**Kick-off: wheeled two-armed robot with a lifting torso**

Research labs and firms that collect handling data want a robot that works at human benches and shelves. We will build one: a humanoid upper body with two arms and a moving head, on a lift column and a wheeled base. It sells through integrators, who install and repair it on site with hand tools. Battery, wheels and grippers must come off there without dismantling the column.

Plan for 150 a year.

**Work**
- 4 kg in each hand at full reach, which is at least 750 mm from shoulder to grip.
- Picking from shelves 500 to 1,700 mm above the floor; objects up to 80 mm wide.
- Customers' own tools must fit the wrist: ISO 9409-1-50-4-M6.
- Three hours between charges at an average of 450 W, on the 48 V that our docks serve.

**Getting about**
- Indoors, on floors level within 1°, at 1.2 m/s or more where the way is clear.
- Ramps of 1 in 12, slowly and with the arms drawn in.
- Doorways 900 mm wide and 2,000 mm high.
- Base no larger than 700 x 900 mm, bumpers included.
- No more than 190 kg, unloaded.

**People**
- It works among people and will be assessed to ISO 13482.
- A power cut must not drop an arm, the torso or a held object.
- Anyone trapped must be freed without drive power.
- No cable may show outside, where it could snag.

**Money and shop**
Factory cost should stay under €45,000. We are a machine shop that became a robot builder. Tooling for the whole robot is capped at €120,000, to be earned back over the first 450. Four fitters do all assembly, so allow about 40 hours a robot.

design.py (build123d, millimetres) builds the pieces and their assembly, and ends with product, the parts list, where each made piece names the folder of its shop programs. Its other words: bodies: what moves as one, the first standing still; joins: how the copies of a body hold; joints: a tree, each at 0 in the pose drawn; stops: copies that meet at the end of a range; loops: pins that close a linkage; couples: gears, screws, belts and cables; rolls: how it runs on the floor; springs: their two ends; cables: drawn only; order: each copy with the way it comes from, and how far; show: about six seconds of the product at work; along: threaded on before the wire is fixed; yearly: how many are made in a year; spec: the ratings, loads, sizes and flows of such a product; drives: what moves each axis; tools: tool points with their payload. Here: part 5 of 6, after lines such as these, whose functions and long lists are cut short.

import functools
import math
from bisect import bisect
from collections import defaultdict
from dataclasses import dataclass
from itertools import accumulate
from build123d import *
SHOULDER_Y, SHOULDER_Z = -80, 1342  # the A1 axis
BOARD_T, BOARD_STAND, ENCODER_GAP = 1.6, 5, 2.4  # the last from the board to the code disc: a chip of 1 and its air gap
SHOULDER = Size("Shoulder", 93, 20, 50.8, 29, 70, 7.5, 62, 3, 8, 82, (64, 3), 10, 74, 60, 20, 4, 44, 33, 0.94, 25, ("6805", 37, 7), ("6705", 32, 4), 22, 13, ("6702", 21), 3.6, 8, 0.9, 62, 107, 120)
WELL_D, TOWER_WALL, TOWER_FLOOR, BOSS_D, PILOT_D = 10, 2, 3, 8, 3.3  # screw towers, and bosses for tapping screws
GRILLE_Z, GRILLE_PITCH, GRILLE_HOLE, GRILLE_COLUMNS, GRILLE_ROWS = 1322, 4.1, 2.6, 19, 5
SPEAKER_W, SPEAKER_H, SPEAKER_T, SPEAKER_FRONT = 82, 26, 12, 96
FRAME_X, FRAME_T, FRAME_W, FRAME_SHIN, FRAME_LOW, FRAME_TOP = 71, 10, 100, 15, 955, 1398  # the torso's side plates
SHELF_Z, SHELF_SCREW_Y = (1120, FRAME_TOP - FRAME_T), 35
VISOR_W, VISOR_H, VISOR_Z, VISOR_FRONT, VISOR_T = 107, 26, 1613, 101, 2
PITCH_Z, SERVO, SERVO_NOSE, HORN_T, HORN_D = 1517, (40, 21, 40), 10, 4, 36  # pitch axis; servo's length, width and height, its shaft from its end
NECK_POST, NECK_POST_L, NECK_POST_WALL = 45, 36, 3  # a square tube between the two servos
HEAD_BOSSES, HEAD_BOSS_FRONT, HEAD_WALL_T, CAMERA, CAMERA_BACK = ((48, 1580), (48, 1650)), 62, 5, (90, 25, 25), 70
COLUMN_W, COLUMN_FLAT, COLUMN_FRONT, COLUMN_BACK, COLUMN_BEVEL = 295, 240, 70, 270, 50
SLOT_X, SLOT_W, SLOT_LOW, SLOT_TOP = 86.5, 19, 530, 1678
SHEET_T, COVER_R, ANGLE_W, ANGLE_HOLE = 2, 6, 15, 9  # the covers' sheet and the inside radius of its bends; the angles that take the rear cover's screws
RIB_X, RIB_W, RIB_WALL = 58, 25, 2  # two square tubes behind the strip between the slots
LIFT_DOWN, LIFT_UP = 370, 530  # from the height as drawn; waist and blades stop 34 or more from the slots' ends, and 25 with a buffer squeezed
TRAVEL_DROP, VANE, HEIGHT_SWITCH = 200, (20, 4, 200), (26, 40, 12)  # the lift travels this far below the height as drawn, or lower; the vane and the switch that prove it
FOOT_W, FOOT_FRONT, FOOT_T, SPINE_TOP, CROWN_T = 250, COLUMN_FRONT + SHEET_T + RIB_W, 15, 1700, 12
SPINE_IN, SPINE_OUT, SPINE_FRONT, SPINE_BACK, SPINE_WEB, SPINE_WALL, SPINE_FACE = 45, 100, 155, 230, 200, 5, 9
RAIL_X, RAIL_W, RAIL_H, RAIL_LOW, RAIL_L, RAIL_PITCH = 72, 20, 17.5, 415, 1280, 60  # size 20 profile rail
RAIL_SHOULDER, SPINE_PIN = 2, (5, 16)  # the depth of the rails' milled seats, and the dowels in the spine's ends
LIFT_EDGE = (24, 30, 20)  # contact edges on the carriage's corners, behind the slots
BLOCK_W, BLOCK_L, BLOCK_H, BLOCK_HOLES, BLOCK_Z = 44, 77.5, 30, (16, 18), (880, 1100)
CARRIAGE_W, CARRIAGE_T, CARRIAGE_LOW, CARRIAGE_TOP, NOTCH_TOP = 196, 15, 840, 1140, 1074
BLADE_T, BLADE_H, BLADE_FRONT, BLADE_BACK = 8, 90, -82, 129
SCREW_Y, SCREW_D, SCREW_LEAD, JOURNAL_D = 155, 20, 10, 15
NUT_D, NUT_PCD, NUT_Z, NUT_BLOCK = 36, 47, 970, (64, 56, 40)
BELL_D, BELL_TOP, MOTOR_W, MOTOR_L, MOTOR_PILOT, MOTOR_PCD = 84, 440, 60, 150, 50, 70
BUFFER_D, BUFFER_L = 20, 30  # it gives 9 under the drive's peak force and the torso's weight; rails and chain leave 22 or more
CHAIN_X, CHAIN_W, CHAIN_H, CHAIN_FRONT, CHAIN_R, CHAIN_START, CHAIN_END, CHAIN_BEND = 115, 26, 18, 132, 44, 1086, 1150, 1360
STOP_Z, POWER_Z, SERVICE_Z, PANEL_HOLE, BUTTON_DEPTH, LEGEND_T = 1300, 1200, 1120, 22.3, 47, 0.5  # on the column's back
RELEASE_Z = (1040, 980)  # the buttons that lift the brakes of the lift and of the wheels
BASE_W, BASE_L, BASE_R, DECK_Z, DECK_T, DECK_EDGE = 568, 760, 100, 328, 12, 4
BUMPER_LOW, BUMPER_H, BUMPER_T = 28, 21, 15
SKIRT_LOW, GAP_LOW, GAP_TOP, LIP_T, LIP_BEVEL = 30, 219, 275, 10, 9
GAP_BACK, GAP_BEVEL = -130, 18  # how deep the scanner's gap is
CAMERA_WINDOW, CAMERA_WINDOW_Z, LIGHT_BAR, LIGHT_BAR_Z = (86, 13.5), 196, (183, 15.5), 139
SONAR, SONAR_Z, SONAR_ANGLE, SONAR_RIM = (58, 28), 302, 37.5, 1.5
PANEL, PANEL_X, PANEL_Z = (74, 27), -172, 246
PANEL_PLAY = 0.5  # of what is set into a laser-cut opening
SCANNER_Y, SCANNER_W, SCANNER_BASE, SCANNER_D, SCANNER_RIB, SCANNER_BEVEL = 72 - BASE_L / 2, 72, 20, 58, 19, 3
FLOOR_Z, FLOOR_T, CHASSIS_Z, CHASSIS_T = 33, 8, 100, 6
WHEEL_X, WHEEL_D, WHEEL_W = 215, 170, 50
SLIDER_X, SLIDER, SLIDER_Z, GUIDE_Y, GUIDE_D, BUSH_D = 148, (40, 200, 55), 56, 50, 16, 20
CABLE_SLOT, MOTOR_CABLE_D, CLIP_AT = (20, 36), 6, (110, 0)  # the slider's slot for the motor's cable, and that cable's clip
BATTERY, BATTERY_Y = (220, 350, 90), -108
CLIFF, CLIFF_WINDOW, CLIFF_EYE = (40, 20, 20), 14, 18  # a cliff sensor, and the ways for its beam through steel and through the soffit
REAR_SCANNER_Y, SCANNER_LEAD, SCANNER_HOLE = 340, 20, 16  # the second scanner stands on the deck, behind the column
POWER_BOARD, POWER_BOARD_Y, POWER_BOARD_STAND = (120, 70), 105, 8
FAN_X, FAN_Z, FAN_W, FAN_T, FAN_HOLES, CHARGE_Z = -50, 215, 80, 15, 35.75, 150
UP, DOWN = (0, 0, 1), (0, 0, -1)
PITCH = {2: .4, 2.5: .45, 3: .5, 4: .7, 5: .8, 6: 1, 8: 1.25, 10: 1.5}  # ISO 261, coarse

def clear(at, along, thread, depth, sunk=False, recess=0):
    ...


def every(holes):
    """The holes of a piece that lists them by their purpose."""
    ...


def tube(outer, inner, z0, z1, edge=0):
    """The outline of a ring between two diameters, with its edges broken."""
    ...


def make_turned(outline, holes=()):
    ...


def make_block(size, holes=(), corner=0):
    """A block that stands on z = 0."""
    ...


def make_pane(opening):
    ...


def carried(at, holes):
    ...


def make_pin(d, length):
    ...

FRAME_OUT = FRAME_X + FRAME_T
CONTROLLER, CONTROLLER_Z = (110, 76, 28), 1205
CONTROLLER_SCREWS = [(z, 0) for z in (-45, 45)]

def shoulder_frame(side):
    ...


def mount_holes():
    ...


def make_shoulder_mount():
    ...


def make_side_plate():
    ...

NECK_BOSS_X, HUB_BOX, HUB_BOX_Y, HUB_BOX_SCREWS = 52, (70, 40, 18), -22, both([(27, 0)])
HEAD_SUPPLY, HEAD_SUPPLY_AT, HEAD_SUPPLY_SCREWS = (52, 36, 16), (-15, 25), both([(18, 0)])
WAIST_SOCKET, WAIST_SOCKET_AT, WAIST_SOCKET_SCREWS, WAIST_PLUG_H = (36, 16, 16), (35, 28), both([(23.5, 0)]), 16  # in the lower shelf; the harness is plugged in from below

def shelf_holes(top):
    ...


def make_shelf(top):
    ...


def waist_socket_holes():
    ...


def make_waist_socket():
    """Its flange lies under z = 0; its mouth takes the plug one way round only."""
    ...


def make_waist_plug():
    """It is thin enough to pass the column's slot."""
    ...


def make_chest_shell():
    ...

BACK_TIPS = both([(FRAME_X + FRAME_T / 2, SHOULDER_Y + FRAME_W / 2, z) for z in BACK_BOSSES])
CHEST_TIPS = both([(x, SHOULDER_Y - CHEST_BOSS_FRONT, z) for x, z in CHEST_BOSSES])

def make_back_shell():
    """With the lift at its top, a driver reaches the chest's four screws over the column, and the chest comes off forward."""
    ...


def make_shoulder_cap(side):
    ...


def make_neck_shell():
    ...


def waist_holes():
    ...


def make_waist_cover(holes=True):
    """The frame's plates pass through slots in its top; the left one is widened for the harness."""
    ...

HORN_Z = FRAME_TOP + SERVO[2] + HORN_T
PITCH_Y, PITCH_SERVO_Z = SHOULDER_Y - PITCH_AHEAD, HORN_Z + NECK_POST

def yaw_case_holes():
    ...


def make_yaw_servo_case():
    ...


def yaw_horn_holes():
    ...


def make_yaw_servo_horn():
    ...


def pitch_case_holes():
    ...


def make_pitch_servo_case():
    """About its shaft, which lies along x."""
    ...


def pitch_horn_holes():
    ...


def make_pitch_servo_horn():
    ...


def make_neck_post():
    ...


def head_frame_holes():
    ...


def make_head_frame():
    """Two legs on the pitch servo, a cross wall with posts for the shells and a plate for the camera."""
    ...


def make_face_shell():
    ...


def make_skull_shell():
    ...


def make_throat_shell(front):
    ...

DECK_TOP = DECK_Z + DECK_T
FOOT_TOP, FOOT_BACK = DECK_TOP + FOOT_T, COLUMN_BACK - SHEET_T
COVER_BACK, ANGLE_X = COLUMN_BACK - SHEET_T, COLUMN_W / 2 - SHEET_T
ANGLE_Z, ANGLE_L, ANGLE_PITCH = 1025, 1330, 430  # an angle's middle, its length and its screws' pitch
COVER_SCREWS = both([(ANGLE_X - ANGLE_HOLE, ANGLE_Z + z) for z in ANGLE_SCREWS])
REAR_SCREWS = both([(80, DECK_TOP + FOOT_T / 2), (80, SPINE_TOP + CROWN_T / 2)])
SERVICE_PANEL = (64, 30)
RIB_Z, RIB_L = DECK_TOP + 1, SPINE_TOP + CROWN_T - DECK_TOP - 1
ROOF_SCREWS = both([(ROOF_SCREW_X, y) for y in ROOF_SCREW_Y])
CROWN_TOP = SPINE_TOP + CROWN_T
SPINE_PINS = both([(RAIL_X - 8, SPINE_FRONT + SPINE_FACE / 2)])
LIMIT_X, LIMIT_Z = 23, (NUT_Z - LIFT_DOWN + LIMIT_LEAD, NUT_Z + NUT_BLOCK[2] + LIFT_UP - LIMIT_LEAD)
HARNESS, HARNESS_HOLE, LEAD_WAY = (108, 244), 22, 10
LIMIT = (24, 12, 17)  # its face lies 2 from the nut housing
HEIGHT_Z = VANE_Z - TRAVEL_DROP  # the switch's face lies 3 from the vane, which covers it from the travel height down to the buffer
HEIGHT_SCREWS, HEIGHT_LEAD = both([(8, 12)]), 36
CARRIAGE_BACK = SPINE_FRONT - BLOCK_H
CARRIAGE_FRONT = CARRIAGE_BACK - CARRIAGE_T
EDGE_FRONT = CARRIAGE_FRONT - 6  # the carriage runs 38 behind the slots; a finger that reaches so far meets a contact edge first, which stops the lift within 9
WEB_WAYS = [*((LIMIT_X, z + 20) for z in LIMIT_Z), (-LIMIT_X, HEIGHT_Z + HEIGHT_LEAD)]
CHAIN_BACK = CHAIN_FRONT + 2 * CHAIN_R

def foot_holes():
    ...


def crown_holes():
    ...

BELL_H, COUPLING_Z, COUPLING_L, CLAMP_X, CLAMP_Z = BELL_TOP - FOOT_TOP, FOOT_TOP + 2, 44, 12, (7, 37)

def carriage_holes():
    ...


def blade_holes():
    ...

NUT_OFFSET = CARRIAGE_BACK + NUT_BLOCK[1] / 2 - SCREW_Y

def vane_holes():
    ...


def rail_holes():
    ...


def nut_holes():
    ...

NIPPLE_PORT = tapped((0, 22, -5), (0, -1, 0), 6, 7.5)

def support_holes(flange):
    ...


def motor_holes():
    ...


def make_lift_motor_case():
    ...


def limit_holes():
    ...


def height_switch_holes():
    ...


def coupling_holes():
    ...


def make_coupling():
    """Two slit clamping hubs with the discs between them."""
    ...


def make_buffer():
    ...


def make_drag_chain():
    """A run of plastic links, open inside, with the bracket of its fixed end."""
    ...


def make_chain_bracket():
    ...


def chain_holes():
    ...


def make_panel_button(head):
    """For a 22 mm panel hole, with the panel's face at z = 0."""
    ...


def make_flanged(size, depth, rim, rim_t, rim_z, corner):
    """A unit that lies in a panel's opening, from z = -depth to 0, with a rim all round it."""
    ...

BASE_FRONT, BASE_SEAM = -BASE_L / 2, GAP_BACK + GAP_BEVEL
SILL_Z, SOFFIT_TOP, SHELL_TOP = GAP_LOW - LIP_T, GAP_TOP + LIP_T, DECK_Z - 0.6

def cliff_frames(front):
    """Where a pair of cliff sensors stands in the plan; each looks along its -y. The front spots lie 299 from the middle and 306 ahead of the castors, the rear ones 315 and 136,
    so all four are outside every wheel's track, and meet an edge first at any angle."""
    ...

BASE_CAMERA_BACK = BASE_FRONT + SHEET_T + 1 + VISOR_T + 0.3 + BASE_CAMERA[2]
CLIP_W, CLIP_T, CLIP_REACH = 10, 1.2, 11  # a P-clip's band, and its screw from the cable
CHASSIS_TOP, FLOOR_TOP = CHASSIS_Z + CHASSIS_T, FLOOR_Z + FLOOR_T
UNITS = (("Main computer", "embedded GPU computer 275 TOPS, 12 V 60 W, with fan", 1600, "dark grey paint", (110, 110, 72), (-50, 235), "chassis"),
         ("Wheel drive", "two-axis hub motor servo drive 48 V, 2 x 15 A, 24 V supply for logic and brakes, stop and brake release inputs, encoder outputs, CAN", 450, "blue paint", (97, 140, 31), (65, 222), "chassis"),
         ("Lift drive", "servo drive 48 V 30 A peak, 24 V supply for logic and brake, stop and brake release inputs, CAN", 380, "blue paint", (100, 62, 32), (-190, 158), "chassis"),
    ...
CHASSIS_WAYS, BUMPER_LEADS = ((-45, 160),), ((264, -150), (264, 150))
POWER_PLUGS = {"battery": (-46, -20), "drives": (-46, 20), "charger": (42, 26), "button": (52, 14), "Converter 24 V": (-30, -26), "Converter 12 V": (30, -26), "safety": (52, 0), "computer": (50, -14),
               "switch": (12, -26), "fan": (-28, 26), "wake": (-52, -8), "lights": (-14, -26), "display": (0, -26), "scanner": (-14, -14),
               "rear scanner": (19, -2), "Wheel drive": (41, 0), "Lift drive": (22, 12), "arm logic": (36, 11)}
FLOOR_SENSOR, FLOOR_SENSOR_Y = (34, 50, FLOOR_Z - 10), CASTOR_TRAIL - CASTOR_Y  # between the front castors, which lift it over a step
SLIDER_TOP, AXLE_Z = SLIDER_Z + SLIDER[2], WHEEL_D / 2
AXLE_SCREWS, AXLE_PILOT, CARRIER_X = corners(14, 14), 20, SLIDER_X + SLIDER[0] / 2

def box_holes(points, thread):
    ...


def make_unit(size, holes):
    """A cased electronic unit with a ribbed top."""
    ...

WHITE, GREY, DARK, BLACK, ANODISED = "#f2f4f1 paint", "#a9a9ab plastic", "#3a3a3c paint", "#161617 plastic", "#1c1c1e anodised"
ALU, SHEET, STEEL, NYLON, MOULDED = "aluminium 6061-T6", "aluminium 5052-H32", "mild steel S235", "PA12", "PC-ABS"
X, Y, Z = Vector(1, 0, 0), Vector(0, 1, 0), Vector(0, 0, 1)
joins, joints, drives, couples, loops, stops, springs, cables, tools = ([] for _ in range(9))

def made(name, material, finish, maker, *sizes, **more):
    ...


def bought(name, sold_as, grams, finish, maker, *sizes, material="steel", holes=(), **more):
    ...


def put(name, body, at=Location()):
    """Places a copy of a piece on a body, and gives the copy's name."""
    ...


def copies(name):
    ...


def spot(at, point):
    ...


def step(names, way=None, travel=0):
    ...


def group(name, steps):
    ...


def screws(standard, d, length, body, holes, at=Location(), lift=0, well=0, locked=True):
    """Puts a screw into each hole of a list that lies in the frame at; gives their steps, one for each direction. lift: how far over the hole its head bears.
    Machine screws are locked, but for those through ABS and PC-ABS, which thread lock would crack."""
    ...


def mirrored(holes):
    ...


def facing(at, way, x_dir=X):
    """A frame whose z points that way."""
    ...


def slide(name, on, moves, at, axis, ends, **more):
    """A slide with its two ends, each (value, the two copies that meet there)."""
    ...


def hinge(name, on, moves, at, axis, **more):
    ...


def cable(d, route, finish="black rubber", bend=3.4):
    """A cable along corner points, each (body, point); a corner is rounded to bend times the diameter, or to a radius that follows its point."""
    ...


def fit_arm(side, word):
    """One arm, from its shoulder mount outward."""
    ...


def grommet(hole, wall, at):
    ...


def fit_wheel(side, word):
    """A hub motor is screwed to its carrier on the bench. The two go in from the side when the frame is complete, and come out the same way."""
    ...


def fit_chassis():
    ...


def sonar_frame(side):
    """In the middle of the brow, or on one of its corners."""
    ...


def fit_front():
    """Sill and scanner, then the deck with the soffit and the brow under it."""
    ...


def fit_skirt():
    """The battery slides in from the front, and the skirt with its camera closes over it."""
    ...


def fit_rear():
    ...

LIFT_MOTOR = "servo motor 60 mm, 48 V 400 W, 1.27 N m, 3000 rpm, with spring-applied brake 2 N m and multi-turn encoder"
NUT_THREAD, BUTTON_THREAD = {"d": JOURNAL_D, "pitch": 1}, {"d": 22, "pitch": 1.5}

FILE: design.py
bought("Lift motor case", LIFT_MOTOR, 1600, "black paint", make_lift_motor_case, material="aluminium, steel, copper")
bought("Lift motor shaft", LIFT_MOTOR, 120, "bright steel", make_pin, 14, 97)
bought("Lift coupling", "clamping disc coupling 40, bores 14 and 12, 8 N m", 125, "aluminium", make_coupling, material="aluminium", holes=every(coupling_holes()))
bought("Lift buffer", f"polyurethane buffer {BUFFER_D} x {BUFFER_L}, 90 Shore A, stud M6", 16, "black rubber", make_buffer, material="TPU",
       threads=[{"male": True, "d": 6, "pitch": PITCH[6], "from": [0, 0, 0], "to": [0, 0, -10]}])
bought("Lift edge", "safety contact edge, self-adhesive, four in a row with one 8.2 k end resistor", 10, "black rubber", make_block, LIFT_EDGE, (), 3, material="rubber EPDM")
bought("Limit sensor", "inductive limit switch 24 V, PNP, 4 mm range on all metals", 12, "yellow plastic", make_block, LIMIT, limit_holes(), material="PBT")
bought("Height switch", "inductive safety switch 24 V, two safe outputs, 4 mm range", 25, "yellow plastic", make_block, HEIGHT_SWITCH, height_switch_holes(), material="PBT")
DRAG_CHAIN = "drag chain 22 x 14, radius 44, 620 long, with end brackets"
bought("Drag chain", DRAG_CHAIN, 130, BLACK, make_drag_chain, material="PA6")
bought("Drag chain end bracket", DRAG_CHAIN, 5, BLACK, make_chain_bracket, material="PA6")
for label, sold_as, grams, finish, head in (
        ("Emergency stop button", "emergency stop button 22 mm, 40 mm head, twist release, 2 NC", 55, "red plastic", [(14.75, 11), (10, 11), (10, 20), (20, 22), (20, 34), (12, 39)]),
        ("Power button", "latching push button 22 mm, 60 V 3 A", 35, "stainless steel", [(14.75, 2), (9.5, 3), (9.5, 4)]),
        ("Release button", "momentary push button 22 mm, with guard collar, 24 V 3 A", 35, "yellow plastic", [(14.75, 12), (12, 12), (12, 4)])):
    bought(label, sold_as, grams, finish, make_panel_button, head, material="PA6, steel", threads=[{"male": True, **BUTTON_THREAD, "from": [0, 0, 0], "to": [0, 0, -12]}])
bought("Button nut", "ring nut M22 x 1.5", 2, BLACK, make_turned, tube(29, 22, 0, 6), material="PA6", threads=[{"male": False, **BUTTON_THREAD, "from": [0, 0, 0], "to": [0, 0, 6]}])
bought("Stop button disc", "yellow legend disc 60 mm for a 22 mm stop button", 2, "yellow plastic", make_turned, tube(60, PANEL_HOLE, 0, LEGEND_T), material="PC")
bought("Service panel", "service socket panel, Ethernet and USB", 45, BLACK, make_flanged, [v - PANEL_PLAY for v in SERVICE_PANEL], 25, 4, 2, 0, 2, material="ABS")
AT_BLADE = facing((FRAME_OUT, 0, 0), X, Y)


def blade_screws(which, d, length):
    holes = carried(AT_BLADE, blade_holes()[which])
    return screws("ISO4762", d, length, "torso", holes + mirrored(holes))


def fit_lift():
    """The column is built on its foot, and goes onto the deck with its motor hanging below."""
    at_foot, at_spine, at_crown, at_carriage = Pos(0, 0, DECK_TOP), Pos(0, 0, FOOT_TOP), Pos(0, 0, SPINE_TOP), facing((0, CARRIAGE_BACK, 0), -Y)
    on_foot, on_crown, on_carriage = foot_holes(), crown_holes(), carriage_holes()

    def on_screw(z):
        return Pos(0, SCREW_Y, z)
    spine, foot = put("Column spine", "base", at_spine), put("Column foot", "base", at_foot)
    bell, crown = put("Motor bell", "base", on_screw(FOOT_TOP)), put("Crown plate", "base", at_crown)
    screw, nut = put("Ball screw", "lift screw", on_screw(0)), put("Ball nut", "torso", on_screw(NUT_Z))
    fixed, floating = ([put(f"{name} housing", "base", on_screw(z)), put(f"{name} inner ring", "lift screw", on_screw(z))] for name, z in (("Fixed support", BELL_TOP), ("Floating support", CROWN_TOP)))
    motor, coupling = [put("Lift motor case", "base", on_screw(DECK_TOP)), put("Lift motor shaft", "lift screw", on_screw(DECK_TOP - 60))], put("Lift coupling", "lift screw", on_screw(COUPLING_Z))
    rails = {x: [put("Profile rail", "base", Pos(x, SPINE_FRONT, RAIL_LOW)), *(put("Rail block", "torso", Pos(x, SPINE_FRONT, z)) for z in BLOCK_Z)] for x in (-RAIL_X, RAIL_X)}
    buffers = [put("Lift buffer", "torso", facing((0, CARRIAGE_BACK - CARRIAGE_T / 2, z), way)) for z, way in ((CARRIAGE_LOW, -Z), (CARRIAGE_TOP, Z))]
    limits = [facing((LIMIT_X, SPINE_WEB, z), -Y) for z in LIMIT_Z]
    at_switch, at_vane = facing((-LIMIT_X, SPINE_WEB, HEIGHT_Z), -Y), facing((-LIMIT_X, CARRIAGE_BACK + NUT_BLOCK[1], 0), Y, -X)
    carriage = put("Carriage plate", "torso", at_carriage)
    edges = {way: [put("Lift edge", "torso", Pos(x, EDGE_FRONT + LIFT_EDGE[1] / 2, z)) for x in (-SLOT_X, SLOT_X)] for way, z in ((-1, CARRIAGE_LOW - LIFT_EDGE[2]), (1, CARRIAGE_TOP))}
    pins = {way: [put("Dowel pin {}x{}".format(*SPINE_PIN), "base", Pos(x, y, z - SPINE_PIN[1] / 2)) for x, y in SPINE_PINS] for way, z in ((-1, FOOT_TOP), (1, SPINE_TOP))}
    covered = [h for h in rail_holes() if any(abs(RAIL_LOW + h.at[2] - z) < BLOCK_L / 2 + 5 for z in BLOCK_Z)]
    free = [h for h in rail_holes() if h not in covered]
    joins.extend([[fixed[1], screw, "press"], [floating[1], screw, "press"], [coupling, screw, "clamp"], [coupling, motor[1], "clamp"],
                  *([pin, spine, "press"] for pin in pins[-1] + pins[1]), *([edge, carriage, "glue"] for edge in edges[-1] + edges[1])])
    slide("lift", "base", "torso", (0, SCREW_Y, NUT_Z), Z, [(-LIFT_DOWN, [buffers[0], bell]), (LIFT_UP, [buffers[1], crown])])
    hinge("lift screw", "base", "lift screw", (0, SCREW_Y, BELL_TOP), Z)
    couples.append({"follows": "lift screw", "drive": "lift", "ratio": -360 / SCREW_LEAD, "between": [screw, nut], "unit": True})
    drives.append({"joint": "lift", "by": motor, "rated": 700, "peak": 2000, "speed": 150, "brake": True})
    return [group("screw", [step([screw, nut]), step(put("Grease nipple", "torso", on_screw(NUT_Z) * facing(NIPPLE_PORT.at, Y)), Y, 8),
                            step(put("Nut housing", "torso", Pos(0, SCREW_Y + NUT_OFFSET, NUT_Z)), Z, 730), *screws("ISO4762", 6, 20, "torso", nut_holes(), on_screw(NUT_Z)),
                            step(put("Height vane", "torso", at_vane), Y, 5), *screws("ISO10642", 3, 10, "torso", vane_holes(), at_vane),
                            step(fixed, -Z, 80), step(put("Screw lock nut", "lift screw", on_screw(BELL_TOP - 29)), -Z, 45), step(bell, -Z, 110),
                            *screws("ISO4762", 5, 25, "base", support_holes(15), on_screw(BELL_TOP)), step(coupling, -Z, 60)]),
            group("column", [
                step(spine), *(step(pair, Z * way, 10) for way, pair in pins.items()), *(step(unit, -Y, 5) for unit in rails.values()),
                *({**s, "aside": {block: [0, 0, shift] for block in unit[1:]}} if shift else s for x, unit in rails.items() for shift, holes in ((0, free), (RAIL_PITCH + 10, covered))
                  for s in screws("ISO4762", 5, 16, "base", holes, Pos(x, SPINE_FRONT, RAIL_LOW))),
                step([put("Limit sensor", "base", at) for at in limits], -Y, 5), *(s for at in limits for s in screws("ISO4762", 3, 16, "base", limit_holes(), at)),
                step(put("Height switch", "base", at_switch), -Y, 5), *screws("ISO4762", 3, 14, "base", height_switch_holes(), at_switch),
                step([grommet(LEAD_WAY, spine, facing((x, SPINE_WEB + 6, z), Y)) for x, z in WEB_WAYS], Y, 8),
                group("foot", [step(foot), step([grommet(HARNESS_HOLE, foot, Pos(x, HARNESS[1], FOOT_TOP)) for x in (0, HARNESS[0])], Z, 28)]), step("@foot", -Z, 10), *screws("ISO4762", 8, 25, "base", on_foot["spine"], at_foot), {"put": ["@screw"], "path": [[0, 0, 6], [0, -100, 0]]},
                step(motor, -Z, 40), *screws("ISO4762", 5, 35, "base", motor_holes(), on_screw(DECK_TOP)), *screws("ISO4762", 4, 16, "lift screw", coupling_holes()["heads"], on_screw(COUPLING_Z), well=35),
                step(crown, Z, 25), *screws("ISO4762", 8, 25, "base", on_crown["spine"], at_crown),
                step(floating, Z, 18), *screws("ISO4762", 5, 16, "base", support_holes(9), on_screw(CROWN_TOP)),
                step(carriage, -Y, 10), *screws("ISO4762", 5, 20, "torso", on_carriage["blocks"], at_carriage),
                *screws("ISO4762", 5, 25, "torso", on_carriage["nut"], at_carriage), step(buffers[0], -Z, 12), step(buffers[1], Z, 12), *(step(pair, Z * way, 5) for way, pair in edges.items()),
                step([put("Carriage blade", "torso", Pos(x, 0, 0) * AT_BLADE) for x in (0, -2 * FRAME_OUT - BLADE_T)], -Y, 20), *blade_screws("root", 8, 20),
                step([put("Drag chain", "base"), put("Drag chain end bracket", "torso")], X, 10), *screws("ISO4762", 4, 10, "torso", chain_holes()["carriage"]), *screws("ISO4762", 4, 8, "base", chain_holes()["spine"])]),
            step("@column", Z, MOTOR_L + 10), *screws("ISO4762", 8, 25, "base", on_foot["deck"], at_foot)]


def fit_column_covers():
    def on_back(z, depth=0):
        return facing((0, COLUMN_BACK - depth, z), Y)
    rear, panel = put("Column rear cover", "base", facing((0, COLUMN_BACK, 0), -Y)), put("Service panel", "base", on_back(SERVICE_Z))
    front, ribs = put("Column front cover", "base"), [put("Cover rib", "base", Pos(x, FOOT_FRONT - RIB_W / 2, RIB_Z)) for x in (-RIB_X, RIB_X)]
    angles = [put("Cover angle", "base", facing((side * ANGLE_X, COVER_BACK, ANGLE_Z), Z * side, X * -side)) for side in (-1, 1)]
    joins.extend([[panel, rear, "glue"], *([k, front, "glue"] for k in ribs + angles)])
    return [group("front cover", [step(front), step(ribs, Y, 10), step(angles, Y, ANGLE_W + 5)]), step("@front cover", -Y, 360),
            group("rear cover", [step(rear), step(put("Stop button disc", "base", on_back(STOP_Z)), Y, 5),
                                 step([panel, put("Emergency stop button", "base", on_back(STOP_Z, -LEGEND_T)), put("Power button", "base", on_back(POWER_Z)),
                                       *(put("Release button", "base", on_back(z)) for z in RELEASE_Z)], Y, 50),
                                 step([put("Button nut", "base", on_back(z, SHEET_T + 6)) for z in (STOP_Z, POWER_Z, *RELEASE_Z)], -Y, 50)]),
            step("@rear cover", Y, 50), *screws("TAPPING", 3.5, 9.5, "base", [clear((x, COLUMN_BACK, z), (0, -1, 0), 4, SHEET_T) for x, z in COVER_SCREWS]),
            *screws("ISO7380", 4, 8, "base", [clear((x, COLUMN_BACK, z), (0, -1, 0), 4, SHEET_T) for x, z in REAR_SCREWS]),
            step(put("Column cap", "base"), Z, 70), *screws("ISO4762", 4, 12, "base", [clear((x, y, CROWN_TOP), DOWN, 4, 0) for x, y in ROOF_SCREWS], lift=TOWER_FLOOR, well=50, locked=False)]


# ---------------------------------------------------------------- assembly: torso and head
made("Shoulder mount", ALU, WHITE, make_shoulder_mount)
made("Torso side plate", ALU, "aluminium", make_side_plate)
made("Upper shelf", ALU, "aluminium", make_shelf, True)
made("Lower shelf", ALU, "aluminium", make_shelf, False)
made("Neck post", "aluminium 6063-T6", "aluminium", make_neck_post)
made("Head frame", NYLON, "white plastic", make_head_frame)
made("Visor", "acrylic", "#050507 plastic", make_pane, (VISOR_W, VISOR_H))
for label, maker in (("Chest shell", make_chest_shell), ("Back shell", make_back_shell), ("Waist cover", make_waist_cover), ("Face shell", make_face_shell), ("Skull shell", make_skull_shell)):
    made(label, MOULDED, WHITE, maker)
for label, finish, *maker in (("Right shoulder cap", WHITE, make_shoulder_cap, -1), ("Left shoulder cap", WHITE, make_shoulder_cap, 1), ("Neck shell", DARK, make_neck_shell),
                              ("Throat shell", DARK, make_throat_shell, True), ("Nape shell", DARK, make_throat_shell, False)):
    made(label, NYLON, finish, *maker)
YAW_SERVO, PITCH_SERVO = (f"serial-bus servo 12 V 15 W, 4 N m, magnetic encoder, {kind}" for kind in ("one horn", "two horns"))
bought("Yaw servo case", YAW_SERVO, 70, BLACK, make_yaw_servo_case, material="aluminium, steel", holes=yaw_case_holes())
bought("Yaw servo horn", YAW_SERVO, 12, "aluminium", make_yaw_servo_horn, material="aluminium", holes=yaw_horn_holes())
bought("Pitch servo case", PITCH_SERVO, 70, BLACK, make_pitch_servo_case, material="aluminium, steel", holes=pitch_case_holes())
bought("Pitch servo horn", PITCH_SERVO, 12, "aluminium", make_pitch_servo_horn, material="aluminium", holes=pitch_horn_holes())
ARM_CONTROLLER = ("arm motion controller 48 V, 30 A through, two arm outputs fused 12 A, one fused 2 A; 24 V logic supply with an arm output fused 2 A; "
                  "stop input, safe speed and zone monitor with two safe outputs, two Ethernet ports and CAN")
bought("Arm controller", ARM_CONTROLLER, 280, "black paint", make_unit, CONTROLLER, box_holes(CONTROLLER_SCREWS, 4), material="aluminium, electronics", holes=box_holes(CONTROLLER_SCREWS, 4))
WAIST_CONNECTOR = "latching mixed-contact connector, panel socket and cable plug: two contacts of 60 V 40 A, one of 7 A, eight for signals, Ethernet and USB"
bought("Waist socket", WAIST_CONNECTOR, 22, BLACK, make_waist_socket, material="PBT, brass")
bought("Waist plug", WAIST_CONNECTOR, 26, BLACK, make_waist_plug, material="PBT, brass")
bought("USB hub", "powered USB 3 hub with audio output, 12 V 12 W", 70, "black paint", make_unit, HUB_BOX, box_holes(HUB_BOX_SCREWS, 3), material="aluminium, electronics", holes=box_holes(HUB_BOX_SCREWS, 3))
bought("Head servo supply", "servo bus adapter with DC-DC converter 48 V to 12 V 40 W, USB", 60, "aluminium", make_unit, HEAD_SUPPLY, box_holes(HEAD_SUPPLY_SCREWS, 3),
       material="aluminium, electronics", holes=box_holes(HEAD_SUPPLY_SCREWS, 3))
bought("Speaker", "box speaker 4 ohm 3 W", 32, BLACK, make_block, (SPEAKER_W - 0.2, SPEAKER_H - 0.2, SPEAKER_T), (), 2, material="ABS")


def fit_side(side, word):
    """A side plate with its shoulder mount and its arm's controller."""
    left, controller = facing((FRAME_X, SHOULDER_Y, 0), X, Y), facing((side * FRAME_X, SHOULDER_Y, CONTROLLER_Z), X * -side, Z)
    return group(f"{word} side", [
        step(put("Torso side plate", "torso", Pos((side - 1) * (FRAME_X + FRAME_T / 2), 0, 0) * left)), step(put("Shoulder mount", "torso", shoulder_frame(side)), X * side, 6),
        *screws("ISO4762", 4, 18, "torso", mount_holes()[SHOULDER.screws:], shoulder_frame(side), FRAME_T),
        step(put("Arm controller", "torso", controller), X * -side, 5), *screws("ISO4762", 4, 16, "torso", box_holes(CONTROLLER_SCREWS, 4), controller, FRAME_T)])


def fit_head(at_shelf):
    at_post, at_pitch = Pos(0, SHOULDER_Y, HORN_Z), Pos(0, PITCH_Y, PITCH_Z)
    yaw = [put(name, body, Pos(0, SHOULDER_Y, FRAME_TOP)) for name, body in (("Yaw servo case", "torso"), ("Yaw servo horn", "neck"))]
    pitch = [put("Pitch servo case", "neck", at_pitch), put("Pitch servo horn", "head", at_pitch)]
    frame, face, skull, throat, nape = (put(name, "head") for name in ("Head frame", "Face shell", "Skull shell", "Throat shell", "Nape shell"))
    visor = put("Visor", "head", facing((0, SHOULDER_Y - VISOR_FRONT + VISOR_T, VISOR_Z), -Y))
    joins.extend([[visor, face, "glue"], [throat, face, "glue"], [nape, skull, "glue"]])
    hinge("head yaw", "torso", "neck", (0, SHOULDER_Y, HORN_Z), Z, range=[-80, 80])
    hinge("head pitch", "neck", "head", (0, PITCH_Y, PITCH_Z), X, range=[-30, 30])
    drives.extend({"joint": name, "by": servo, "rated": 2, "peak": 4, "speed": 18, "brake": False} for name, servo in (("head yaw", yaw), ("head pitch", pitch)))
    return [step(yaw, Z, 5), *screws("ISO4762", 3, 16, "torso", shelf_holes(True)["servo"], at_shelf),
            group("neck", [step(put("Neck post", "neck", at_post)), step(pitch, Z, 5), *screws("ISO4762", 3, 8, "neck", pitch_case_holes(), at_pitch, NECK_POST_WALL)]),
            step("@neck", Z, 5), *screws("ISO4762", 3, 6, "neck", yaw_horn_holes(), Pos(0, SHOULDER_Y, FRAME_TOP), NECK_POST_WALL),
            step(put("Neck shell", "torso"), Z, 140), *screws("TAPPING", 4.2, 19, "torso", shelf_holes(True)["neck"], at_shelf),
            group("head frame", [step(frame), step(put("Depth camera", "head", facing((0, SHOULDER_Y - CAMERA_BACK, VISOR_Z), -Y)), -Y, 5), *screws("ISO4762", 3, 8, "head", head_frame_holes()["camera"])]),
            step("@head frame", Z, 30), *screws("ISO7380", 3, 8, "head", head_frame_holes()["legs"]),
            group("face", [step(face), step(visor, -Y, 4), step(throat, -Z, 5)]), step("@face", -Y, 110), group("skull", [step(skull), step(nape, -Z, 5)]), step("@skull", Y, 95),
            *screws("TAPPING", 4.2, 80, "head", head_frame_holes()["shells"], lift=TOWER_FLOOR, well=80)]


def fit_torso():
    """The torso is built, wired and closed on the bench. It is bolted to the carriage's blades, and the harness is plugged in under it before the waist is closed."""
    low, top = (Pos(0, SHOULDER_Y, z) for z in SHELF_Z)
    at_socket = low * Pos(WAIST_SOCKET_AT)
    sides = [fit_side(-1, "right"), fit_side(1, "left")]
    chest, speaker = put("Chest shell", "torso"), put("Speaker", "torso", facing((0, SHOULDER_Y - SPEAKER_FRONT + SPEAKER_T, GRILLE_Z), -Y))
    caps = [put("Right shoulder cap", "torso"), put("Left shoulder cap", "torso")]
    joins.extend([[speaker, chest, "glue"], *([cap, f"Shoulder mount-{k}", "glue"] for k, cap in enumerate(caps, 1))])
    shelves = [group("lower shelf", [step(put("Lower shelf", "torso", low)), step(put("USB hub", "torso", low * Pos(0, HUB_BOX_Y, FRAME_T)), Z, 5), *screws("ISO4762", 3, 16, "torso", shelf_holes(False)["hub"], low),
                                     step(put("Head servo supply", "torso", low * Pos(*HEAD_SUPPLY_AT, FRAME_T)), Z, 5), *screws("ISO4762", 3, 16, "torso", shelf_holes(False)["supply"], low),
                                     step(put("Waist socket", "torso", at_socket), -Z, 18), *screws("ISO4762", 3, 8, "torso", waist_socket_holes(), at_socket)]),
               group("head", [step(put("Upper shelf", "torso", top)), *fit_head(top)])]
    ends = [h for at in (low, top) for h in carried(at, shelf_holes(True)["ends"])]
    on_frame, on_chest = ([clear(tip, (0, -1, 0), 4, 0) for tip in tips] for tips in (BACK_TIPS, CHEST_TIPS))
    return [*sides, *shelves, group("chest", [step(chest), step(speaker, Y, 10)]),
            group("torso", [step("@head"), step("@right side", -X, 10), step("@lower shelf", X, 10), step("@left side", X, 10), *screws("ISO4762", 5, 20, "torso", ends, lift=FRAME_T),
                            step(caps[0], -X, 36), step(caps[1], X, 36), step("@chest", -Y, 115), step(put("Back shell", "torso"), Y, 150),
                            *screws("ISO4762", 4, 12, "torso", on_frame, lift=TOWER_FLOOR, well=45, locked=False), *screws("TAPPING", 4.2, 16, "torso", on_chest, lift=TOWER_FLOOR, well=110)]),
            step("@torso", -Y, 60), *blade_screws("frame", 6, 16), {"put": [put("Waist plug", "torso", at_socket)], "path": [[0, 0, -40], [0, -200, 0]]},
            {"put": [put("Waist cover", "torso")], "path": [[0, 0, -16], [0, -240, 0]]}, *screws("ISO7380", 4, 10, "torso", waist_holes(), locked=False)]


# ---------------------------------------------------------------- cables of the base, the column and the torso
PLUG_Z = CHASSIS_TOP + POWER_BOARD_STAND + BOARD_T


def top_of(name, dx=0, dy=0):
    """A plug's place on a unit in the base."""
    size, (x, y), on = next(unit[-3:] for unit in UNITS if unit[0] == name)
    return x + dx, y + dy, size[2] + (CHASSIS_TOP if on == "chassis" else FLOOR_TOP)


def plug(name):
    x, y = POWER_PLUGS[name]
    return x, POWER_BOARD_Y + y, PLUG_Z


def lead(d, start, level, via, end, finish="black rubber"):
    """A cable in the base: from the points of start to a level, along via, and on through the points of end."""
    points = [*start, *((x, y, level) for x, y, *_ in (start[-1], *via, end[0])), *end]
    cable(d, [("base", p) for p, before in zip(points, [None, *points]) if p != before], finish)


POLES = ((-2.7, "red rubber"), (2.7, "black rubber"))


def pair(d, start, level, via, end):
    """Two single cores side by side: 6 mm2 at a diameter of 5, and 4 mm2 at 4."""
    for off, finish in POLES:
        moved = [[(x + off, y + off, *z) for x, y, *z in points] for points in (start, via, end)]
        lead(d, moved[0], level, *moved[1:], finish)

def wire_base():
    red, blue, yellow, low = "red rubber", "blue rubber", "yellow rubber", SILL_Z - 6.5  # low: between the battery and the sill
    beside, past = MOTOR_W / 2 + 14, SCREW_Y + MOTOR_W / 2 + 20  # the ways round the lift's motor
    pair(5, [(plug("battery")[0], 10, CHASSIS_TOP + BATTERY[2])], 255, [], [plug("battery")])
    lead(3, [(plug("wake")[0] - 12, 30, CHASSIS_TOP + BATTERY[2])], 225, [], [plug("wake")])
    pair(5, [plug("drives")], 200, [], [top_of("Drive contactor", -12)])
    pair(5, [top_of("Drive contactor", -12, -20)], 215, [], [top_of("Lift drive", 0, -24)])
    pair(5, [top_of("Drive contactor", 10, 20)], 205, [(-60, past + 5), (35, past + 5)], [top_of("Wheel drive", 0, -42)])
    pair(4, [(20, -BASE_FRONT - 20, CHARGE_Z), (20, 320, CHARGE_Z)], 232, [(42, 190)], [plug("charger")])
    for name, side in (("Converter 24 V", -1), ("Converter 12 V", 1)):
        lead(6, [plug(name)], low, [(side * 60, 40), (side * 100, -90)], [top_of(name, 0, 20)])
    lead(3, [plug("Wheel drive")], 160, [(beside, 150)], [top_of("Wheel drive", -30, -42)], red)
    lead(3, [plug("Lift drive")], 182, [(-130, 117)], [top_of("Lift drive", -12, -12)], red)
    lead(3, [plug("safety")], 215, [], [top_of("Safety controller", 10, 20)])
    lead(3, [top_of("Safety controller", -10, -20)], 228, [(60, 60), (-70, 60)], [top_of("Drive contactor", 10, -20)])
    lead(4, [top_of("Safety controller", -20, 20)], 212, [], [top_of("Wheel drive", 30, -42)], yellow)
    lead(2.5, [top_of("Safety controller", -22, -20)], 236, [(50, 60), (-120, 60)], [top_of("Lift drive", -25, -24)], yellow)
    lead(4, [top_of("Safety controller", 24, -12)], 205, [], [top_of("Ethernet switch", -5, -22)], blue)
    way_x, way_y = CHASSIS_WAYS[0]
    lead(3, [top_of("Safety controller", -22, 6), *((*p, 222) for p in (top_of("Safety controller", -22, 6)[:2], (way_x, 114), (way_x, way_y)))], 82, [], [top_of("Inclinometer", -10)], yellow)
    for k, (at, top, level, via) in enumerate(zip(cliff_frames(True) + cliff_frames(False), (SOFFIT_TOP,) * 2 + (CHASSIS_TOP,) * 2, (314, 314, 246, 246),
                                                  ([(60, 40), (-100, -150)], [(110, 40), (110, -150)], [(70, past + 15), (-60, past + 15)], []))):
        lead(2.5, [top_of("Safety controller", 24, 5 * k)], level, via, [(at.position.X, at.position.Y, top + CLIFF[2])], yellow)
    for (x, y), level, via, place in zip(BUMPER_LEADS, (low, 222), ([(190, -125), (112, -90), (112, 50)], []), (-24, -16)):
        lead(2, [(BASE_W / 2, y, BUMPER_LOW + 0.9), (x, y, BUMPER_LOW + 0.9)], level, via, [top_of("Safety controller", 14, place)])
    # Each scanner has three leads: its supply, its safe outputs and Ethernet
    front, rear = SCANNER_Y + SCANNER_LEAD, REAR_SCANNER_Y + SCANNER_LEAD
    lead(3, [plug("scanner")], low, [(-14, -100)], [(-2.5, front - 1.5, GAP_LOW)])
    lead(3, [top_of("Safety controller", -22, -6)], low, [(20, 40), (12, -100)], [(0, front + 3.5, GAP_LOW)], yellow)
    lead(4, [top_of("Ethernet switch", 10, -22)], low, [(130, 80), (90, -20)], [(2.5, front - 1.5, GAP_LOW)], blue)
    lead(3, [plug("rear scanner")], 306, [(beside, 120), (beside, past)], [(-2.5, rear - 1.5, DECK_TOP)])
    lead(3, [top_of("Safety controller", 5, 10)], 316, [], [(0, rear + 3.5, DECK_TOP)], yellow)
    lead(4, [top_of("Ethernet switch", -30, 22)], 311, [], [(2.5, rear - 1.5, DECK_TOP)], blue)
    lead(4, [plug("computer")], 218, [(50, 196)], [top_of("Main computer", 30, -39)])
    lead(3, [plug("switch")], 240, [], [top_of("Ethernet switch", -20, -22)])
    for dx, finish in ((-1.25, red), (1.25, "black rubber")):
        x, y, z = plug("fan")
        lead(1.5, [(x + dx, y, z)], FAN_Z, [(FAN_X + dx, 145)], [(FAN_X + dx, -BASE_FRONT - SHEET_T - FAN_T, FAN_Z)], finish)
    lead(3, [plug("lights")], low, [(-70, 30)], [(-70, BASE_FRONT + 40, LIGHT_BAR_Z), (-70, BASE_FRONT + 12, LIGHT_BAR_Z)])
    lead(3, [plug("display")], PANEL_Z, [(-100, 0), (-115, -85), (-185, -85)], [(-185, GAP_BACK + 15, PANEL_Z)])
    # A hub motor's cable rises between the springs, 19 from the nearest edge, and takes up their travel in a loop that ends at a clip under the deck
    for side, word in ((-1, "right"), (1, "left")):
        (x, y, z), rising, clipped = top_of("Wheel drive", side * 12, -60), SLIDER_X - 1, DECK_Z - CLIP_T - MOTOR_CABLE_D / 2
        moving = ((CARRIER_X + 1, AXLE_Z), (rising, AXLE_Z), (rising, 200), (WHEEL_X, 255))
        cable(MOTOR_CABLE_D, [*((f"{word} slider", (side * a, 0, b)) for a, b in moving),
                              *(("base", p) for p in ((side * WHEEL_X, CLIP_AT[1], clipped), (side * 60, CLIP_AT[1], clipped), (x, 70, 268), (x, y, 268), (x, y, z)))], "orange rubber")
    lead(7, [top_of("Lift drive", 25, -24)], 245, [(-80, SCREW_Y)], [(-MOTOR_W / 2, SCREW_Y, 245)], "orange rubber")
    lead(4, [top_of("Lift drive", 25, 24)], 192, [(-120, 160)], [top_of("Braking resistor", -35, 0)], red)
    lead(4, [top_of("Main computer", 30, 39)], 255, [], [top_of("Ethernet switch", 10, 22)], blue)
    lead(3, [top_of("Main computer", 15, 39)], 196, [], [top_of("Wheel drive", 0, 52)], blue)
    lead(3, [top_of("Main computer", -35, 39)], 196, [], [top_of("Lift drive", 0, 24)], blue)
    lead(3, [top_of("Main computer", 45, -39)], low, [(36, 196), (36, -200), (75, -250), (75, -290)],
         [(20, BASE_CAMERA_BACK + 40, low), (20, BASE_CAMERA_BACK + 16, CAMERA_WINDOW_Z), (20, BASE_CAMERA_BACK, CAMERA_WINDOW_Z)], blue)
    for side in (-1, 0, 1):
        lead(2.5, [top_of("Main computer", -20 + 5 * side, -39)], SONAR_Z, [(-70 + 5 * side, -200), tuple(spot(sonar_frame(side), (0, 0, -45)))], [tuple(spot(sonar_frame(side), (0, 0, -20)))], blue)
    for x, end in ((-60, (0, FLOOR_SENSOR_Y, FLOOR_Z)), (-52, top_of("Inertial unit", 0, 14))):
        lead(3, [top_of("Main computer", x + 50, -48), (x, 187, 194), (x, 160, 194)], 82, [], [end], blue)


def wire_column():
    y, web, yellow = HARNESS[1], SPINE_WEB + 11, "yellow rubber"

    def from_button(x, z, proud=0):
        return [(x, COLUMN_BACK - BUTTON_DEPTH + proud, z), (x, web, z)]

    def through_web(x, z, rise, past):
        return [(x, SPINE_WEB - 7, z), (x, SPINE_WEB - 7, z + rise), (x, web + past, z + rise)]
    # Each row: diameter, place in the foot's middle grommet, the way from the unit in the column, the level and the way in the base, and the unit there
    for d, (u, v), start, level, via, end in (
            (3, (-6, 0), from_button(-6, STOP_Z, LEGEND_T), 285, [], top_of("Safety controller", -10, 20)), (3, (-3, 4), from_button(-2, POWER_Z), 275, [(52, 200)], plug("button")),
            (3, (-1, 0), from_button(2, RELEASE_Z[0]), 280, [], top_of("Lift drive", -35, 10)), (3, (0, -4), from_button(6, RELEASE_Z[1]), 250, [], top_of("Wheel drive", -30, 0)),
            (5, (4, 3), [(16, COLUMN_BACK - 25, SERVICE_Z), (16, web + 13, SERVICE_Z)], 295, [], top_of("Ethernet switch", -10, 22)),
            (3, (-4, -4), through_web(-LIMIT_X, HEIGHT_Z + HEIGHT_SWITCH[1] / 2, HEIGHT_LEAD - HEIGHT_SWITCH[1] / 2, 5), 290, [], top_of("Safety controller", 18, 22)),
            *((2, (6 - 2 * k, -3 - 3 * k), through_web(LIMIT_X, z + 6, 14, 4 + 3 * k), 262 - 5 * k, [], top_of("Lift drive", -20 - 6 * k, 24)) for k, z in enumerate(LIMIT_Z))):
        lead(d, [*start, (*start[-1][:2], 470), (u, y + v, 390)], level, via, [end])
    inner, below, plug_low, socket_top = FRAME_X - CONTROLLER[2], CARRIAGE_LOW - 4, SHELF_Z[0] - 2 - WAIST_PLUG_H, SHELF_Z[0] + WAIST_SOCKET[2]
    hub_y, foot = SHOULDER_Y + HUB_BOX_Y - 14, CONTROLLER_Z - CONTROLLER[0] / 2

    def by_waist(slot_x, z, x, off, finish, d, *chest):
        """A lead's way through the column's slot to the waist plug. It goes on from the socket, along (x, z) or whole points, to its unit in the chest."""
        rise = SHOULDER_Y + WAIST_SOCKET_AT[1] + off
        cable(d, [("torso", p if len(p) == 3 else (p[0], rise, p[1])) for p in ((x, socket_top), *chest)], finish, 3.1)
        return [(slot_x, CARRIAGE_FRONT, z), (slot_x, 30, z), (x, 10, z), (x, rise, z), (x, rise, plug_low)]
    # Each row: diameter, finish, place in the foot's grommet, place across and outward in the chain, the unit below, and the way through the waist
    for k, (d, finish, (u, v), (across, out), start, waist, chest) in enumerate((
            (5, "red rubber", (4.3, 2.7), (7.8, -2), top_of("Drive contactor", -15, 20), (85, 1050, 50.5, 0), [(50.5, foot)]),
            (5, "black rubber", (1.4, -2.7), (2.6, -2), top_of("Drive contactor", -9, 20), (85, 1056, 45, 0), [(45, foot)]),
            (5, "blue rubber", (-1.4, 2.7), (-2.6, -2), top_of("Ethernet switch", 25, 22), (85, 1062, 26, -3), [(26, 1180), (inner, 1180)]),
            (5, "blue rubber", (-4.3, -2.7), (-7.8, -2), top_of("Main computer", 45, 39), (87, 1068, 20.5, 0), [(20.5, 1195), (24, hub_y, 1195), (24, hub_y, HUB_TOP)]),
            (4, yellow, (0, 7.3), (-5, 3.2), top_of("Safety controller", 0, 22), (91, 1053, 30, 3), [(30, 1166), (inner, 1166)]),
            (3, "red rubber", (6.5, -3.5), (2, 3), plug("arm logic"), (91, 1059, 33, -3), [(33, 1156), (inner, 1156)]),
            (2, yellow, (0, -7.2), (10, 3), top_of("Safety controller", -15, 22), (), []))):
        way = by_waist(*waist, finish, d, *chest) if waist else [(SLOT_X + LIFT_EDGE[0] / 2, CHAIN_FRONT - 3, below)]
        run, level, crest, front, back = CHAIN_X + across, 300 - 5.5 * k, CHAIN_BEND + CHAIN_R + out, CHAIN_FRONT - out, CHAIN_BACK + out
        round_motor = [(-50, SCREW_Y + MOTOR_W, level)] * (start[0] < -MOTOR_W)
        cable(d, [*(("base", p) for p in (start, (*start[:2], level), *round_motor, (HARNESS[0] + u, y + v, level), (HARNESS[0] + u, y + v, 420), (run, back, 540))),
                  ("base", (run, back, crest), CHAIN_R + out - 1), ("torso", (run, front, crest), CHAIN_R + out - 1), *(("torso", p) for p in ((run, front, way[0][2]), *way))], finish, 3.1)
    near, far, above = SLOT_X - LIFT_EDGE[0] / 2, -SLOT_X - LIFT_EDGE[0] / 2, CARRIAGE_TOP + 4
    for route in (*([(x, EDGE_FRONT + 2, z) for x in (near, -near)] for z in (below, above)), [(x, CHAIN_FRONT - 12, z) for x, z in ((far, below), (far - 8, below), (far - 8, above), (far, above))]):
        cable(2, [("torso", p) for p in route], yellow)


HUB_TOP, SUPPLY_TOP = (SHELF_Z[0] + FRAME_T + size[2] for size in (HUB_BOX, HEAD_SUPPLY))


def wire_torso():
    inner, front, rear = FRAME_X - CONTROLLER[2], SHOULDER_Y + HUB_BOX_Y - 14, SHOULDER_Y + HEAD_SUPPLY_AT[1] - 12
    for d, y, z, finish in (*((5, 28 + off, 30, finish) for off, finish in POLES), (5, 0, 10, "blue rubber"), (4, 28, 10, "yellow rubber"), (3, 14, 10, "red rubber")):
        cable(d, [("torso", (x, SHOULDER_Y + y, CONTROLLER_Z + z)) for x in (inner, -inner)], finish)
    cable(3, [("torso", p) for p in ((-inner, rear + 24, 1175), (-26, rear + 24, 1175), (-26, rear + 24, SUPPLY_TOP))], "red rubber")
    cable(3, [("torso", p) for p in ((-26, front + 28, HUB_TOP), (-26, front + 28, 1165), (-26, rear + 2, 1165), (-26, rear + 2, SUPPLY_TOP))], "blue rubber")
    cable(2.5, [("torso", p) for p in ((-14, front, HUB_TOP), (-14, front, GRILLE_Z), (-14, SHOULDER_Y - SPEAKER_FRONT + SPEAKER_T, GRILLE_Z))])
    yaw, pitch = ([("torso", p) for p in ((x, rear, SUPPLY_TOP), (x, rear, 1165), (x, front + 3, 1205))] for x in (-6, 6))
    cable(3, [*yaw, ("torso", (-6, front + 3, FRAME_TOP + 22)), ("torso", (-6, SHOULDER_Y - SERVO_NOSE, FRAME_TOP + 22))])
    cable(3, [*pitch, ("torso", (6, front + 3, FRAME_TOP + 10)), ("neck", (6, front + 3, PITCH_Z - 14)), ("neck", (6, PITCH_Y - SERVO[1] / 2, PITCH_Z - 14))])
    cable(3.5, [("torso", (0, front, HUB_TOP)), ("torso", (0, front + 3, FRAME_TOP + 10)), ("neck", (0, front + 3, PITCH_Z)), ("head", (0, front + 12, VISOR_Z)), ("head", (0, SHOULDER_Y - CAMERA_BACK, VISOR_Z))], "blue rubber")


wire_base()
wire_column()
wire_torso()


# ---------------------------------------------------------------- the product
order = [*fit_chassis(), *fit_front(), *fit_lift(), *fit_column_covers(), *fit_wheel(-1, "right"), *fit_wheel(1, "left"), *fit_skirt(), *fit_rear(),
         *fit_torso(), *fit_arm(-1, "right"), *fit_arm(1, "left")]


def both_arms(**moves):
    return {f"{word} {joint}": value for word in ("right", "left") for joint, value in moves.items()}


if __name__ == "__main__":
    assembly = Compound(children=[
        *copies("Tool flange"),  # Tool flange
        *copies("Gripper adapter"),  # Gripper adapter
        *copies("Gripper palm"),  # Gripper palm
        *copies("Gripper nose"),  # Gripper nose
        *copies("Gripper plate"),  # Gripper plate
        *copies("Gripper crank"),  # Gripper crank
        *copies("Gripper link"),  # Gripper link
        *copies("Gripper finger"),  # Gripper finger
        *copies("Finger pad"),  # Finger pad
        *copies("Gripper crosshead"),  # Gripper crosshead
        *copies("Tool board"),  # Tool board
        *copies("Gripper motor case"),  # Gripper motor case
        *copies("Gripper lead screw"),  # Gripper lead screw
        *copies("Gripper nut"),  # Gripper nut
        *copies("Pivot bush"),  # Pivot bush
        *copies("Crosshead bush"),  # Crosshead bush
        *copies("Tool board standoff"),  # Tool board standoff
        *copies("Teach button"),  # Teach button
        *copies("Side button"),  # Side button
        *copies("Root pin"),  # Root pin
        *copies("Knuckle pin"),  # Knuckle pin
        *copies("Crosshead rod"),  # Crosshead rod
        *copies("Dowel pin 6x10"),  # Dowel pin 6x10
        *copies("Dowel pin 4x6"),  # Dowel pin 4x6
        *copies("Dowel pin 5x16"),  # Dowel pin 5x16
        *copies("Dowel pin 6x16"),  # Dowel pin 6x16
        *copies("Shoulder motor housing"),  # Shoulder motor housing
        *copies("Shoulder rear seat"),  # Shoulder rear seat
        *copies("Shoulder rotor shaft"),  # Shoulder rotor shaft
        *copies("Shoulder output hub"),  # Shoulder output hub
        *copies("Shoulder cable tube"),  # Shoulder cable tube
        *copies("Shoulder seam band"),  # Shoulder seam band
        *copies("Shoulder driver board"),  # Shoulder driver board
        *copies("Shoulder motor stator"),  # Shoulder motor stator
        *copies("Shoulder motor rotor"),  # Shoulder motor rotor
        *copies("Shoulder flexspline"),  # Shoulder flexspline
        *copies("Shoulder circular spline"),  # Shoulder circular spline
        *copies("Shoulder wave generator"),  # Shoulder wave generator
        *copies("Shoulder output bearing outer ring"),  # Shoulder output bearing outer ring
        *copies("Shoulder output bearing inner ring"),  # Shoulder output bearing inner ring
        *copies("Shoulder front bearing inner ring"),  # Shoulder front bearing inner ring
        *copies("Shoulder front bearing outer ring"),  # Shoulder front bearing outer ring
        *copies("Shoulder rear bearing inner ring"),  # Shoulder rear bearing inner ring
        *copies("Shoulder rear bearing outer ring"),  # Shoulder rear bearing outer ring
        *copies("Shoulder tube bearing inner ring"),  # Shoulder tube bearing inner ring
        *copies("Shoulder tube bearing outer ring"),  # Shoulder tube bearing outer ring
        *copies("Shoulder wave washer"),  # Shoulder wave washer
        *copies("Shoulder shaft seal"),  # Shoulder shaft seal
        *copies("Shoulder tube seal"),  # Shoulder tube seal
        *copies("Shoulder board bush"),  # Shoulder board bush
        *copies("Lead bush 5"),  # Lead bush 5
        *copies("Shoulder motor encoder ring"),  # Shoulder motor encoder ring
        *copies("Shoulder output encoder ring"),  # Shoulder output encoder ring
        *copies("Shoulder brake body"),  # Shoulder brake body
        *copies("Shoulder brake disc"),  # Shoulder brake disc
        *copies("Elbow motor housing"),  # Elbow motor housing
        *copies("Elbow rear seat"),  # Elbow rear seat
        *copies("Elbow rotor shaft"),  # Elbow rotor shaft
        *copies("Elbow output hub"),  # Elbow output hub
        *copies("Elbow cable tube"),  # Elbow cable tube
        *copies("Elbow seam band"),  # Elbow seam band
        *copies("Elbow driver board"),  # Elbow driver board
        *copies("Elbow motor stator"),  # Elbow motor stator
        *copies("Elbow motor rotor"),  # Elbow motor rotor
        *copies("Elbow flexspline"),  # Elbow flexspline
        *copies("Elbow circular spline"),  # Elbow circular spline
        *copies("Elbow wave generator"),  # Elbow wave generator
        *copies("Elbow output bearing outer ring"),  # Elbow output bearing outer ring
        *copies("Elbow output bearing inner ring"),  # Elbow output bearing inner ring
        *copies("Elbow front bearing inner ring"),  # Elbow front bearing inner ring
        *copies("Elbow front bearing outer ring"),  # Elbow front bearing outer ring
        *copies("Elbow rear bearing inner ring"),  # Elbow rear bearing inner ring
        *copies("Elbow rear bearing outer ring"),  # Elbow rear bearing outer ring
        *copies("Elbow tube bearing inner ring"),  # Elbow tube bearing inner ring
        *copies("Elbow tube bearing outer ring"),  # Elbow tube bearing outer ring
        *copies("Elbow wave washer"),  # Elbow wave washer
        *copies("Elbow shaft seal"),  # Elbow shaft seal
        *copies("Elbow tube seal"),  # Elbow tube seal
        *copies("Elbow board bush"),  # Elbow board bush
        *copies("Elbow motor encoder ring"),  # Elbow motor encoder ring
        *copies("Elbow output encoder ring"),  # Elbow output encoder ring
        *copies("Elbow brake body"),  # Elbow brake body
        *copies("Elbow brake disc"),  # Elbow brake disc
        *copies("Wrist motor housing"),  # Wrist motor housing
        *copies("Wrist rear seat"),  # Wrist rear seat
        *copies("Wrist rotor shaft"),  # Wrist rotor shaft
        *copies("Wrist output hub"),  # Wrist output hub
        *copies("Wrist cable tube"),  # Wrist cable tube
        *copies("Wrist seam band"),  # Wrist seam band
        *copies("Wrist driver board"),  # Wrist driver board
        *copies("Wrist motor stator"),  # Wrist motor stator
        *copies("Wrist motor rotor"),  # Wrist motor rotor
        *copies("Wrist flexspline"),  # Wrist flexspline
        *copies("Wrist circular spline"),  # Wrist circular spline
        *copies("Wrist wave generator"),  # Wrist wave generator
        *copies("Wrist output bearing outer ring"),  # Wrist output bearing outer ring
        *copies("Wrist output bearing inner ring"),  # Wrist output bearing inner ring
        *copies("Wrist front bearing inner ring"),  # Wrist front bearing inner ring
        *copies("Wrist front bearing outer ring"),  # Wrist front bearing outer ring
        *copies("Wrist rear bearing inner ring"),  # Wrist rear bearing inner ring
        *copies("Wrist rear bearing outer ring"),  # Wrist rear bearing outer ring
        *copies("Wrist tube bearing inner ring"),  # Wrist tube bearing inner ring
        *copies("Wrist tube bearing outer ring"),  # Wrist tube bearing outer ring
        *copies("Wrist wave washer"),  # Wrist wave washer
        *copies("Wrist shaft seal"),  # Wrist shaft seal
        *copies("Wrist tube seal"),  # Wrist tube seal
        *copies("Wrist board bush"),  # Wrist board bush
        *copies("Lead bush 4.4"),  # Lead bush 4.4
        *copies("Wrist motor encoder ring"),  # Wrist motor encoder ring
        *copies("Wrist output encoder ring"),  # Wrist output encoder ring
        *copies("Wrist brake body"),  # Wrist brake body
        *copies("Wrist brake disc"),  # Wrist brake disc
        *copies("Shoulder link"),  # Shoulder link
        *copies("Upper arm link"),  # Upper arm link
        *copies("Elbow link"),  # Elbow link
        *copies("Forearm link"),  # Forearm link
        *copies("Wrist link"),  # Wrist link
        *copies("Hand link"),  # Hand link
        *copies("Board standoff"),  # Board standoff
        *copies("Chassis plate"),  # Chassis plate
        *copies("Floor plate"),  # Floor plate
        *copies("Deck"),  # Deck
        *copies("Wheel slider"),  # Wheel slider
        *copies("Wheel carrier"),  # Wheel carrier
        *copies("Shell lug"),  # Shell lug
        *copies("Battery lug"),  # Battery lug
        *copies("Spring seat"),  # Spring seat
        *copies("Suspension spring"),  # Suspension spring
        *copies("Power board"),  # Power board
        *copies("Floor hanger"),  # Floor hanger
        *copies("Soffit spacer"),  # Soffit spacer
        *copies("Guide spacer"),  # Guide spacer
        *copies("Deck post"),  # Deck post
        *copies("Sill post"),  # Sill post
        *copies("Skirt"),  # Skirt
        *copies("Kick panel"),  # Kick panel
        *copies("Brow"),  # Brow
        *copies("Rear shell"),  # Rear shell
        *copies("Gap wall"),  # Gap wall
        *copies("Sill"),  # Sill
        *copies("Soffit"),  # Soffit
        *copies("Scoop"),  # Scoop
        *copies("Camera window"),  # Camera window
        *copies("Guide post"),  # Guide post
        *copies("Guide bush"),  # Guide bush
        *copies("Cable clip"),  # Cable clip
        *copies("Hub motor stator"),  # Hub motor stator
        *copies("Drive wheel"),  # Drive wheel
        *copies("Castor plate"),  # Castor plate
        *copies("Castor fork"),  # Castor fork
        *copies("Castor wheels"),  # Castor wheels
        *copies("Battery"),  # Battery
        *copies("Shoulder screw"),  # Shoulder screw
        *copies("Power board standoff"),  # Power board standoff
        *copies("Main computer"),  # Main computer
        *copies("Wheel drive"),  # Wheel drive
        *copies("Lift drive"),  # Lift drive
        *copies("Ethernet switch"),  # Ethernet switch
        *copies("Converter 24 V"),  # Converter 24 V
        *copies("Converter 12 V"),  # Converter 12 V
        *copies("Drive contactor"),  # Drive contactor
        *copies("Safety controller"),  # Safety controller
        *copies("Braking resistor"),  # Braking resistor
        *copies("Inertial unit"),  # Inertial unit
        *copies("Inclinometer"),  # Inclinometer
        *copies("Cliff sensor"),  # Cliff sensor
        *copies("Floor sensor"),  # Floor sensor
        *copies("Laser scanner"),  # Laser scanner
        *copies("Depth camera"),  # Depth camera
        *copies("Base camera"),  # Base camera
        *copies("Range sensor"),  # Range sensor
        *copies("Range sensor eye"),  # Range sensor eye
        *copies("Light bar"),  # Light bar
        *copies("Status display"),  # Status display
        *copies("Charge contacts"),  # Charge contacts
        *copies("Fan"),  # Fan
        *copies("Lock nut M4"),  # Lock nut M4
        *copies("Bumper"),  # Bumper
        *copies("Cable grommet 10"),  # Cable grommet 10
        *copies("Cable grommet 16"),  # Cable grommet 16
        *copies("Cable grommet 22"),  # Cable grommet 22
        *copies("Column spine"),  # Column spine
        *copies("Column foot"),  # Column foot
        *copies("Crown plate"),  # Crown plate
        *copies("Motor bell"),  # Motor bell
        *copies("Carriage plate"),  # Carriage plate
        *copies("Carriage blade"),  # Carriage blade
        *copies("Nut housing"),  # Nut housing
        *copies("Column front cover"),  # Column front cover
        *copies("Cover rib"),  # Cover rib
        *copies("Cover angle"),  # Cover angle
        *copies("Height vane"),  # Height vane
        *copies("Column rear cover"),  # Column rear cover
        *copies("Column cap"),  # Column cap
        *copies("Profile rail"),  # Profile rail
        *copies("Rail block"),  # Rail block
        *copies("Ball screw"),  # Ball screw
        *copies("Ball nut"),  # Ball nut
        *copies("Grease nipple"),  # Grease nipple
        *copies("Fixed support housing"),  # Fixed support housing
        *copies("Fixed support inner ring"),  # Fixed support inner ring
        *copies("Floating support housing"),  # Floating support housing
        *copies("Floating support inner ring"),  # Floating support inner ring
        *copies("Screw lock nut"),  # Screw lock nut
        *copies("Lift motor case"),  # Lift motor case
        *copies("Lift motor shaft"),  # Lift motor shaft
        *copies("Lift coupling"),  # Lift coupling
        *copies("Lift buffer"),  # Lift buffer
        *copies("Lift edge"),  # Lift edge
        *copies("Limit sensor"),  # Limit sensor
        *copies("Height switch"),  # Height switch
        *copies("Drag chain"),  # Drag chain
        *copies("Drag chain end bracket"),  # Drag chain end bracket
        *copies("Emergency stop button"),  # Emergency stop button
        *copies("Power button"),  # Power button
        *copies("Release button"),  # Release button
        *copies("Button nut"),  # Button nut
        *copies("Stop button disc"),  # Stop button disc
        *copies("Service panel"),  # Service panel
        *copies("Shoulder mount"),  # Shoulder mount
        *copies("Torso side plate"),  # Torso side plate
        *copies("Upper shelf"),  # Upper shelf
        *copies("Lower shelf"),  # Lower shelf
        *copies("Neck post"),  # Neck post
        *copies("Head frame"),  # Head frame
        *copies("Visor"),  # Visor
        *copies("Chest shell"),  # Chest shell
        *copies("Back shell"),  # Back shell
        *copies("Waist cover"),  # Waist cover
        *copies("Face shell"),  # Face shell
        *copies("Skull shell"),  # Skull shell
        *copies("Right shoulder cap"),  # Right shoulder cap
        *copies("Left shoulder cap"),  # Left shoulder cap
        *copies("Neck shell"),  # Neck shell
        *copies("Throat shell"),  # Throat shell
        *copies("Nape shell"),  # Nape shell
        *copies("Yaw servo case"),  # Yaw servo case
        *copies("Yaw servo horn"),  # Yaw servo horn
        *copies("Pitch servo case"),  # Pitch servo case
        *copies("Pitch servo horn"),  # Pitch servo horn
        *copies("Arm controller"),  # Arm controller
        *copies("Waist socket"),  # Waist socket
        *copies("Waist plug"),  # Waist plug
        *copies("USB hub"),  # USB hub
        *copies("Head servo supply"),  # Head servo supply
        *copies("Speaker"),  # Speaker
        *copies("Button screw M3x12"),  # Button screw M3x12
        *copies("Cap screw M6x12 with thread lock"),  # Cap screw M6x12 with thread lock
        *copies("Button screw M4x12 with thread lock"),  # Button screw M4x12 with thread lock
        *copies("Button screw M2.5x5 with thread lock"),  # Button screw M2.5x5 with thread lock
        *copies("Cap screw M5x14 with thread lock"),  # Cap screw M5x14 with thread lock
        *copies("Button screw M8x25 with thread lock"),  # Button screw M8x25 with thread lock
        *copies("Countersunk screw M8x90 with thread lock"),  # Countersunk screw M8x90 with thread lock
        *copies("Button screw M3x16"),  # Button screw M3x16
        *copies("Countersunk screw M8x25"),  # Countersunk screw M8x25
        *copies("Countersunk screw M3x16"),  # Countersunk screw M3x16
        *copies("Button screw M4x8"),  # Button screw M4x8
        *copies("Countersunk screw M5x60"),  # Countersunk screw M5x60
        *copies("Countersunk screw M4x20 with thread lock"),  # Countersunk screw M4x20 with thread lock
        *copies("Countersunk screw M8x25 with thread lock"),  # Countersunk screw M8x25 with thread lock
        *copies("Cap screw M6x20 with thread lock"),  # Cap screw M6x20 with thread lock
        *copies("Countersunk screw M3x10 with thread lock"),  # Countersunk screw M3x10 with thread lock
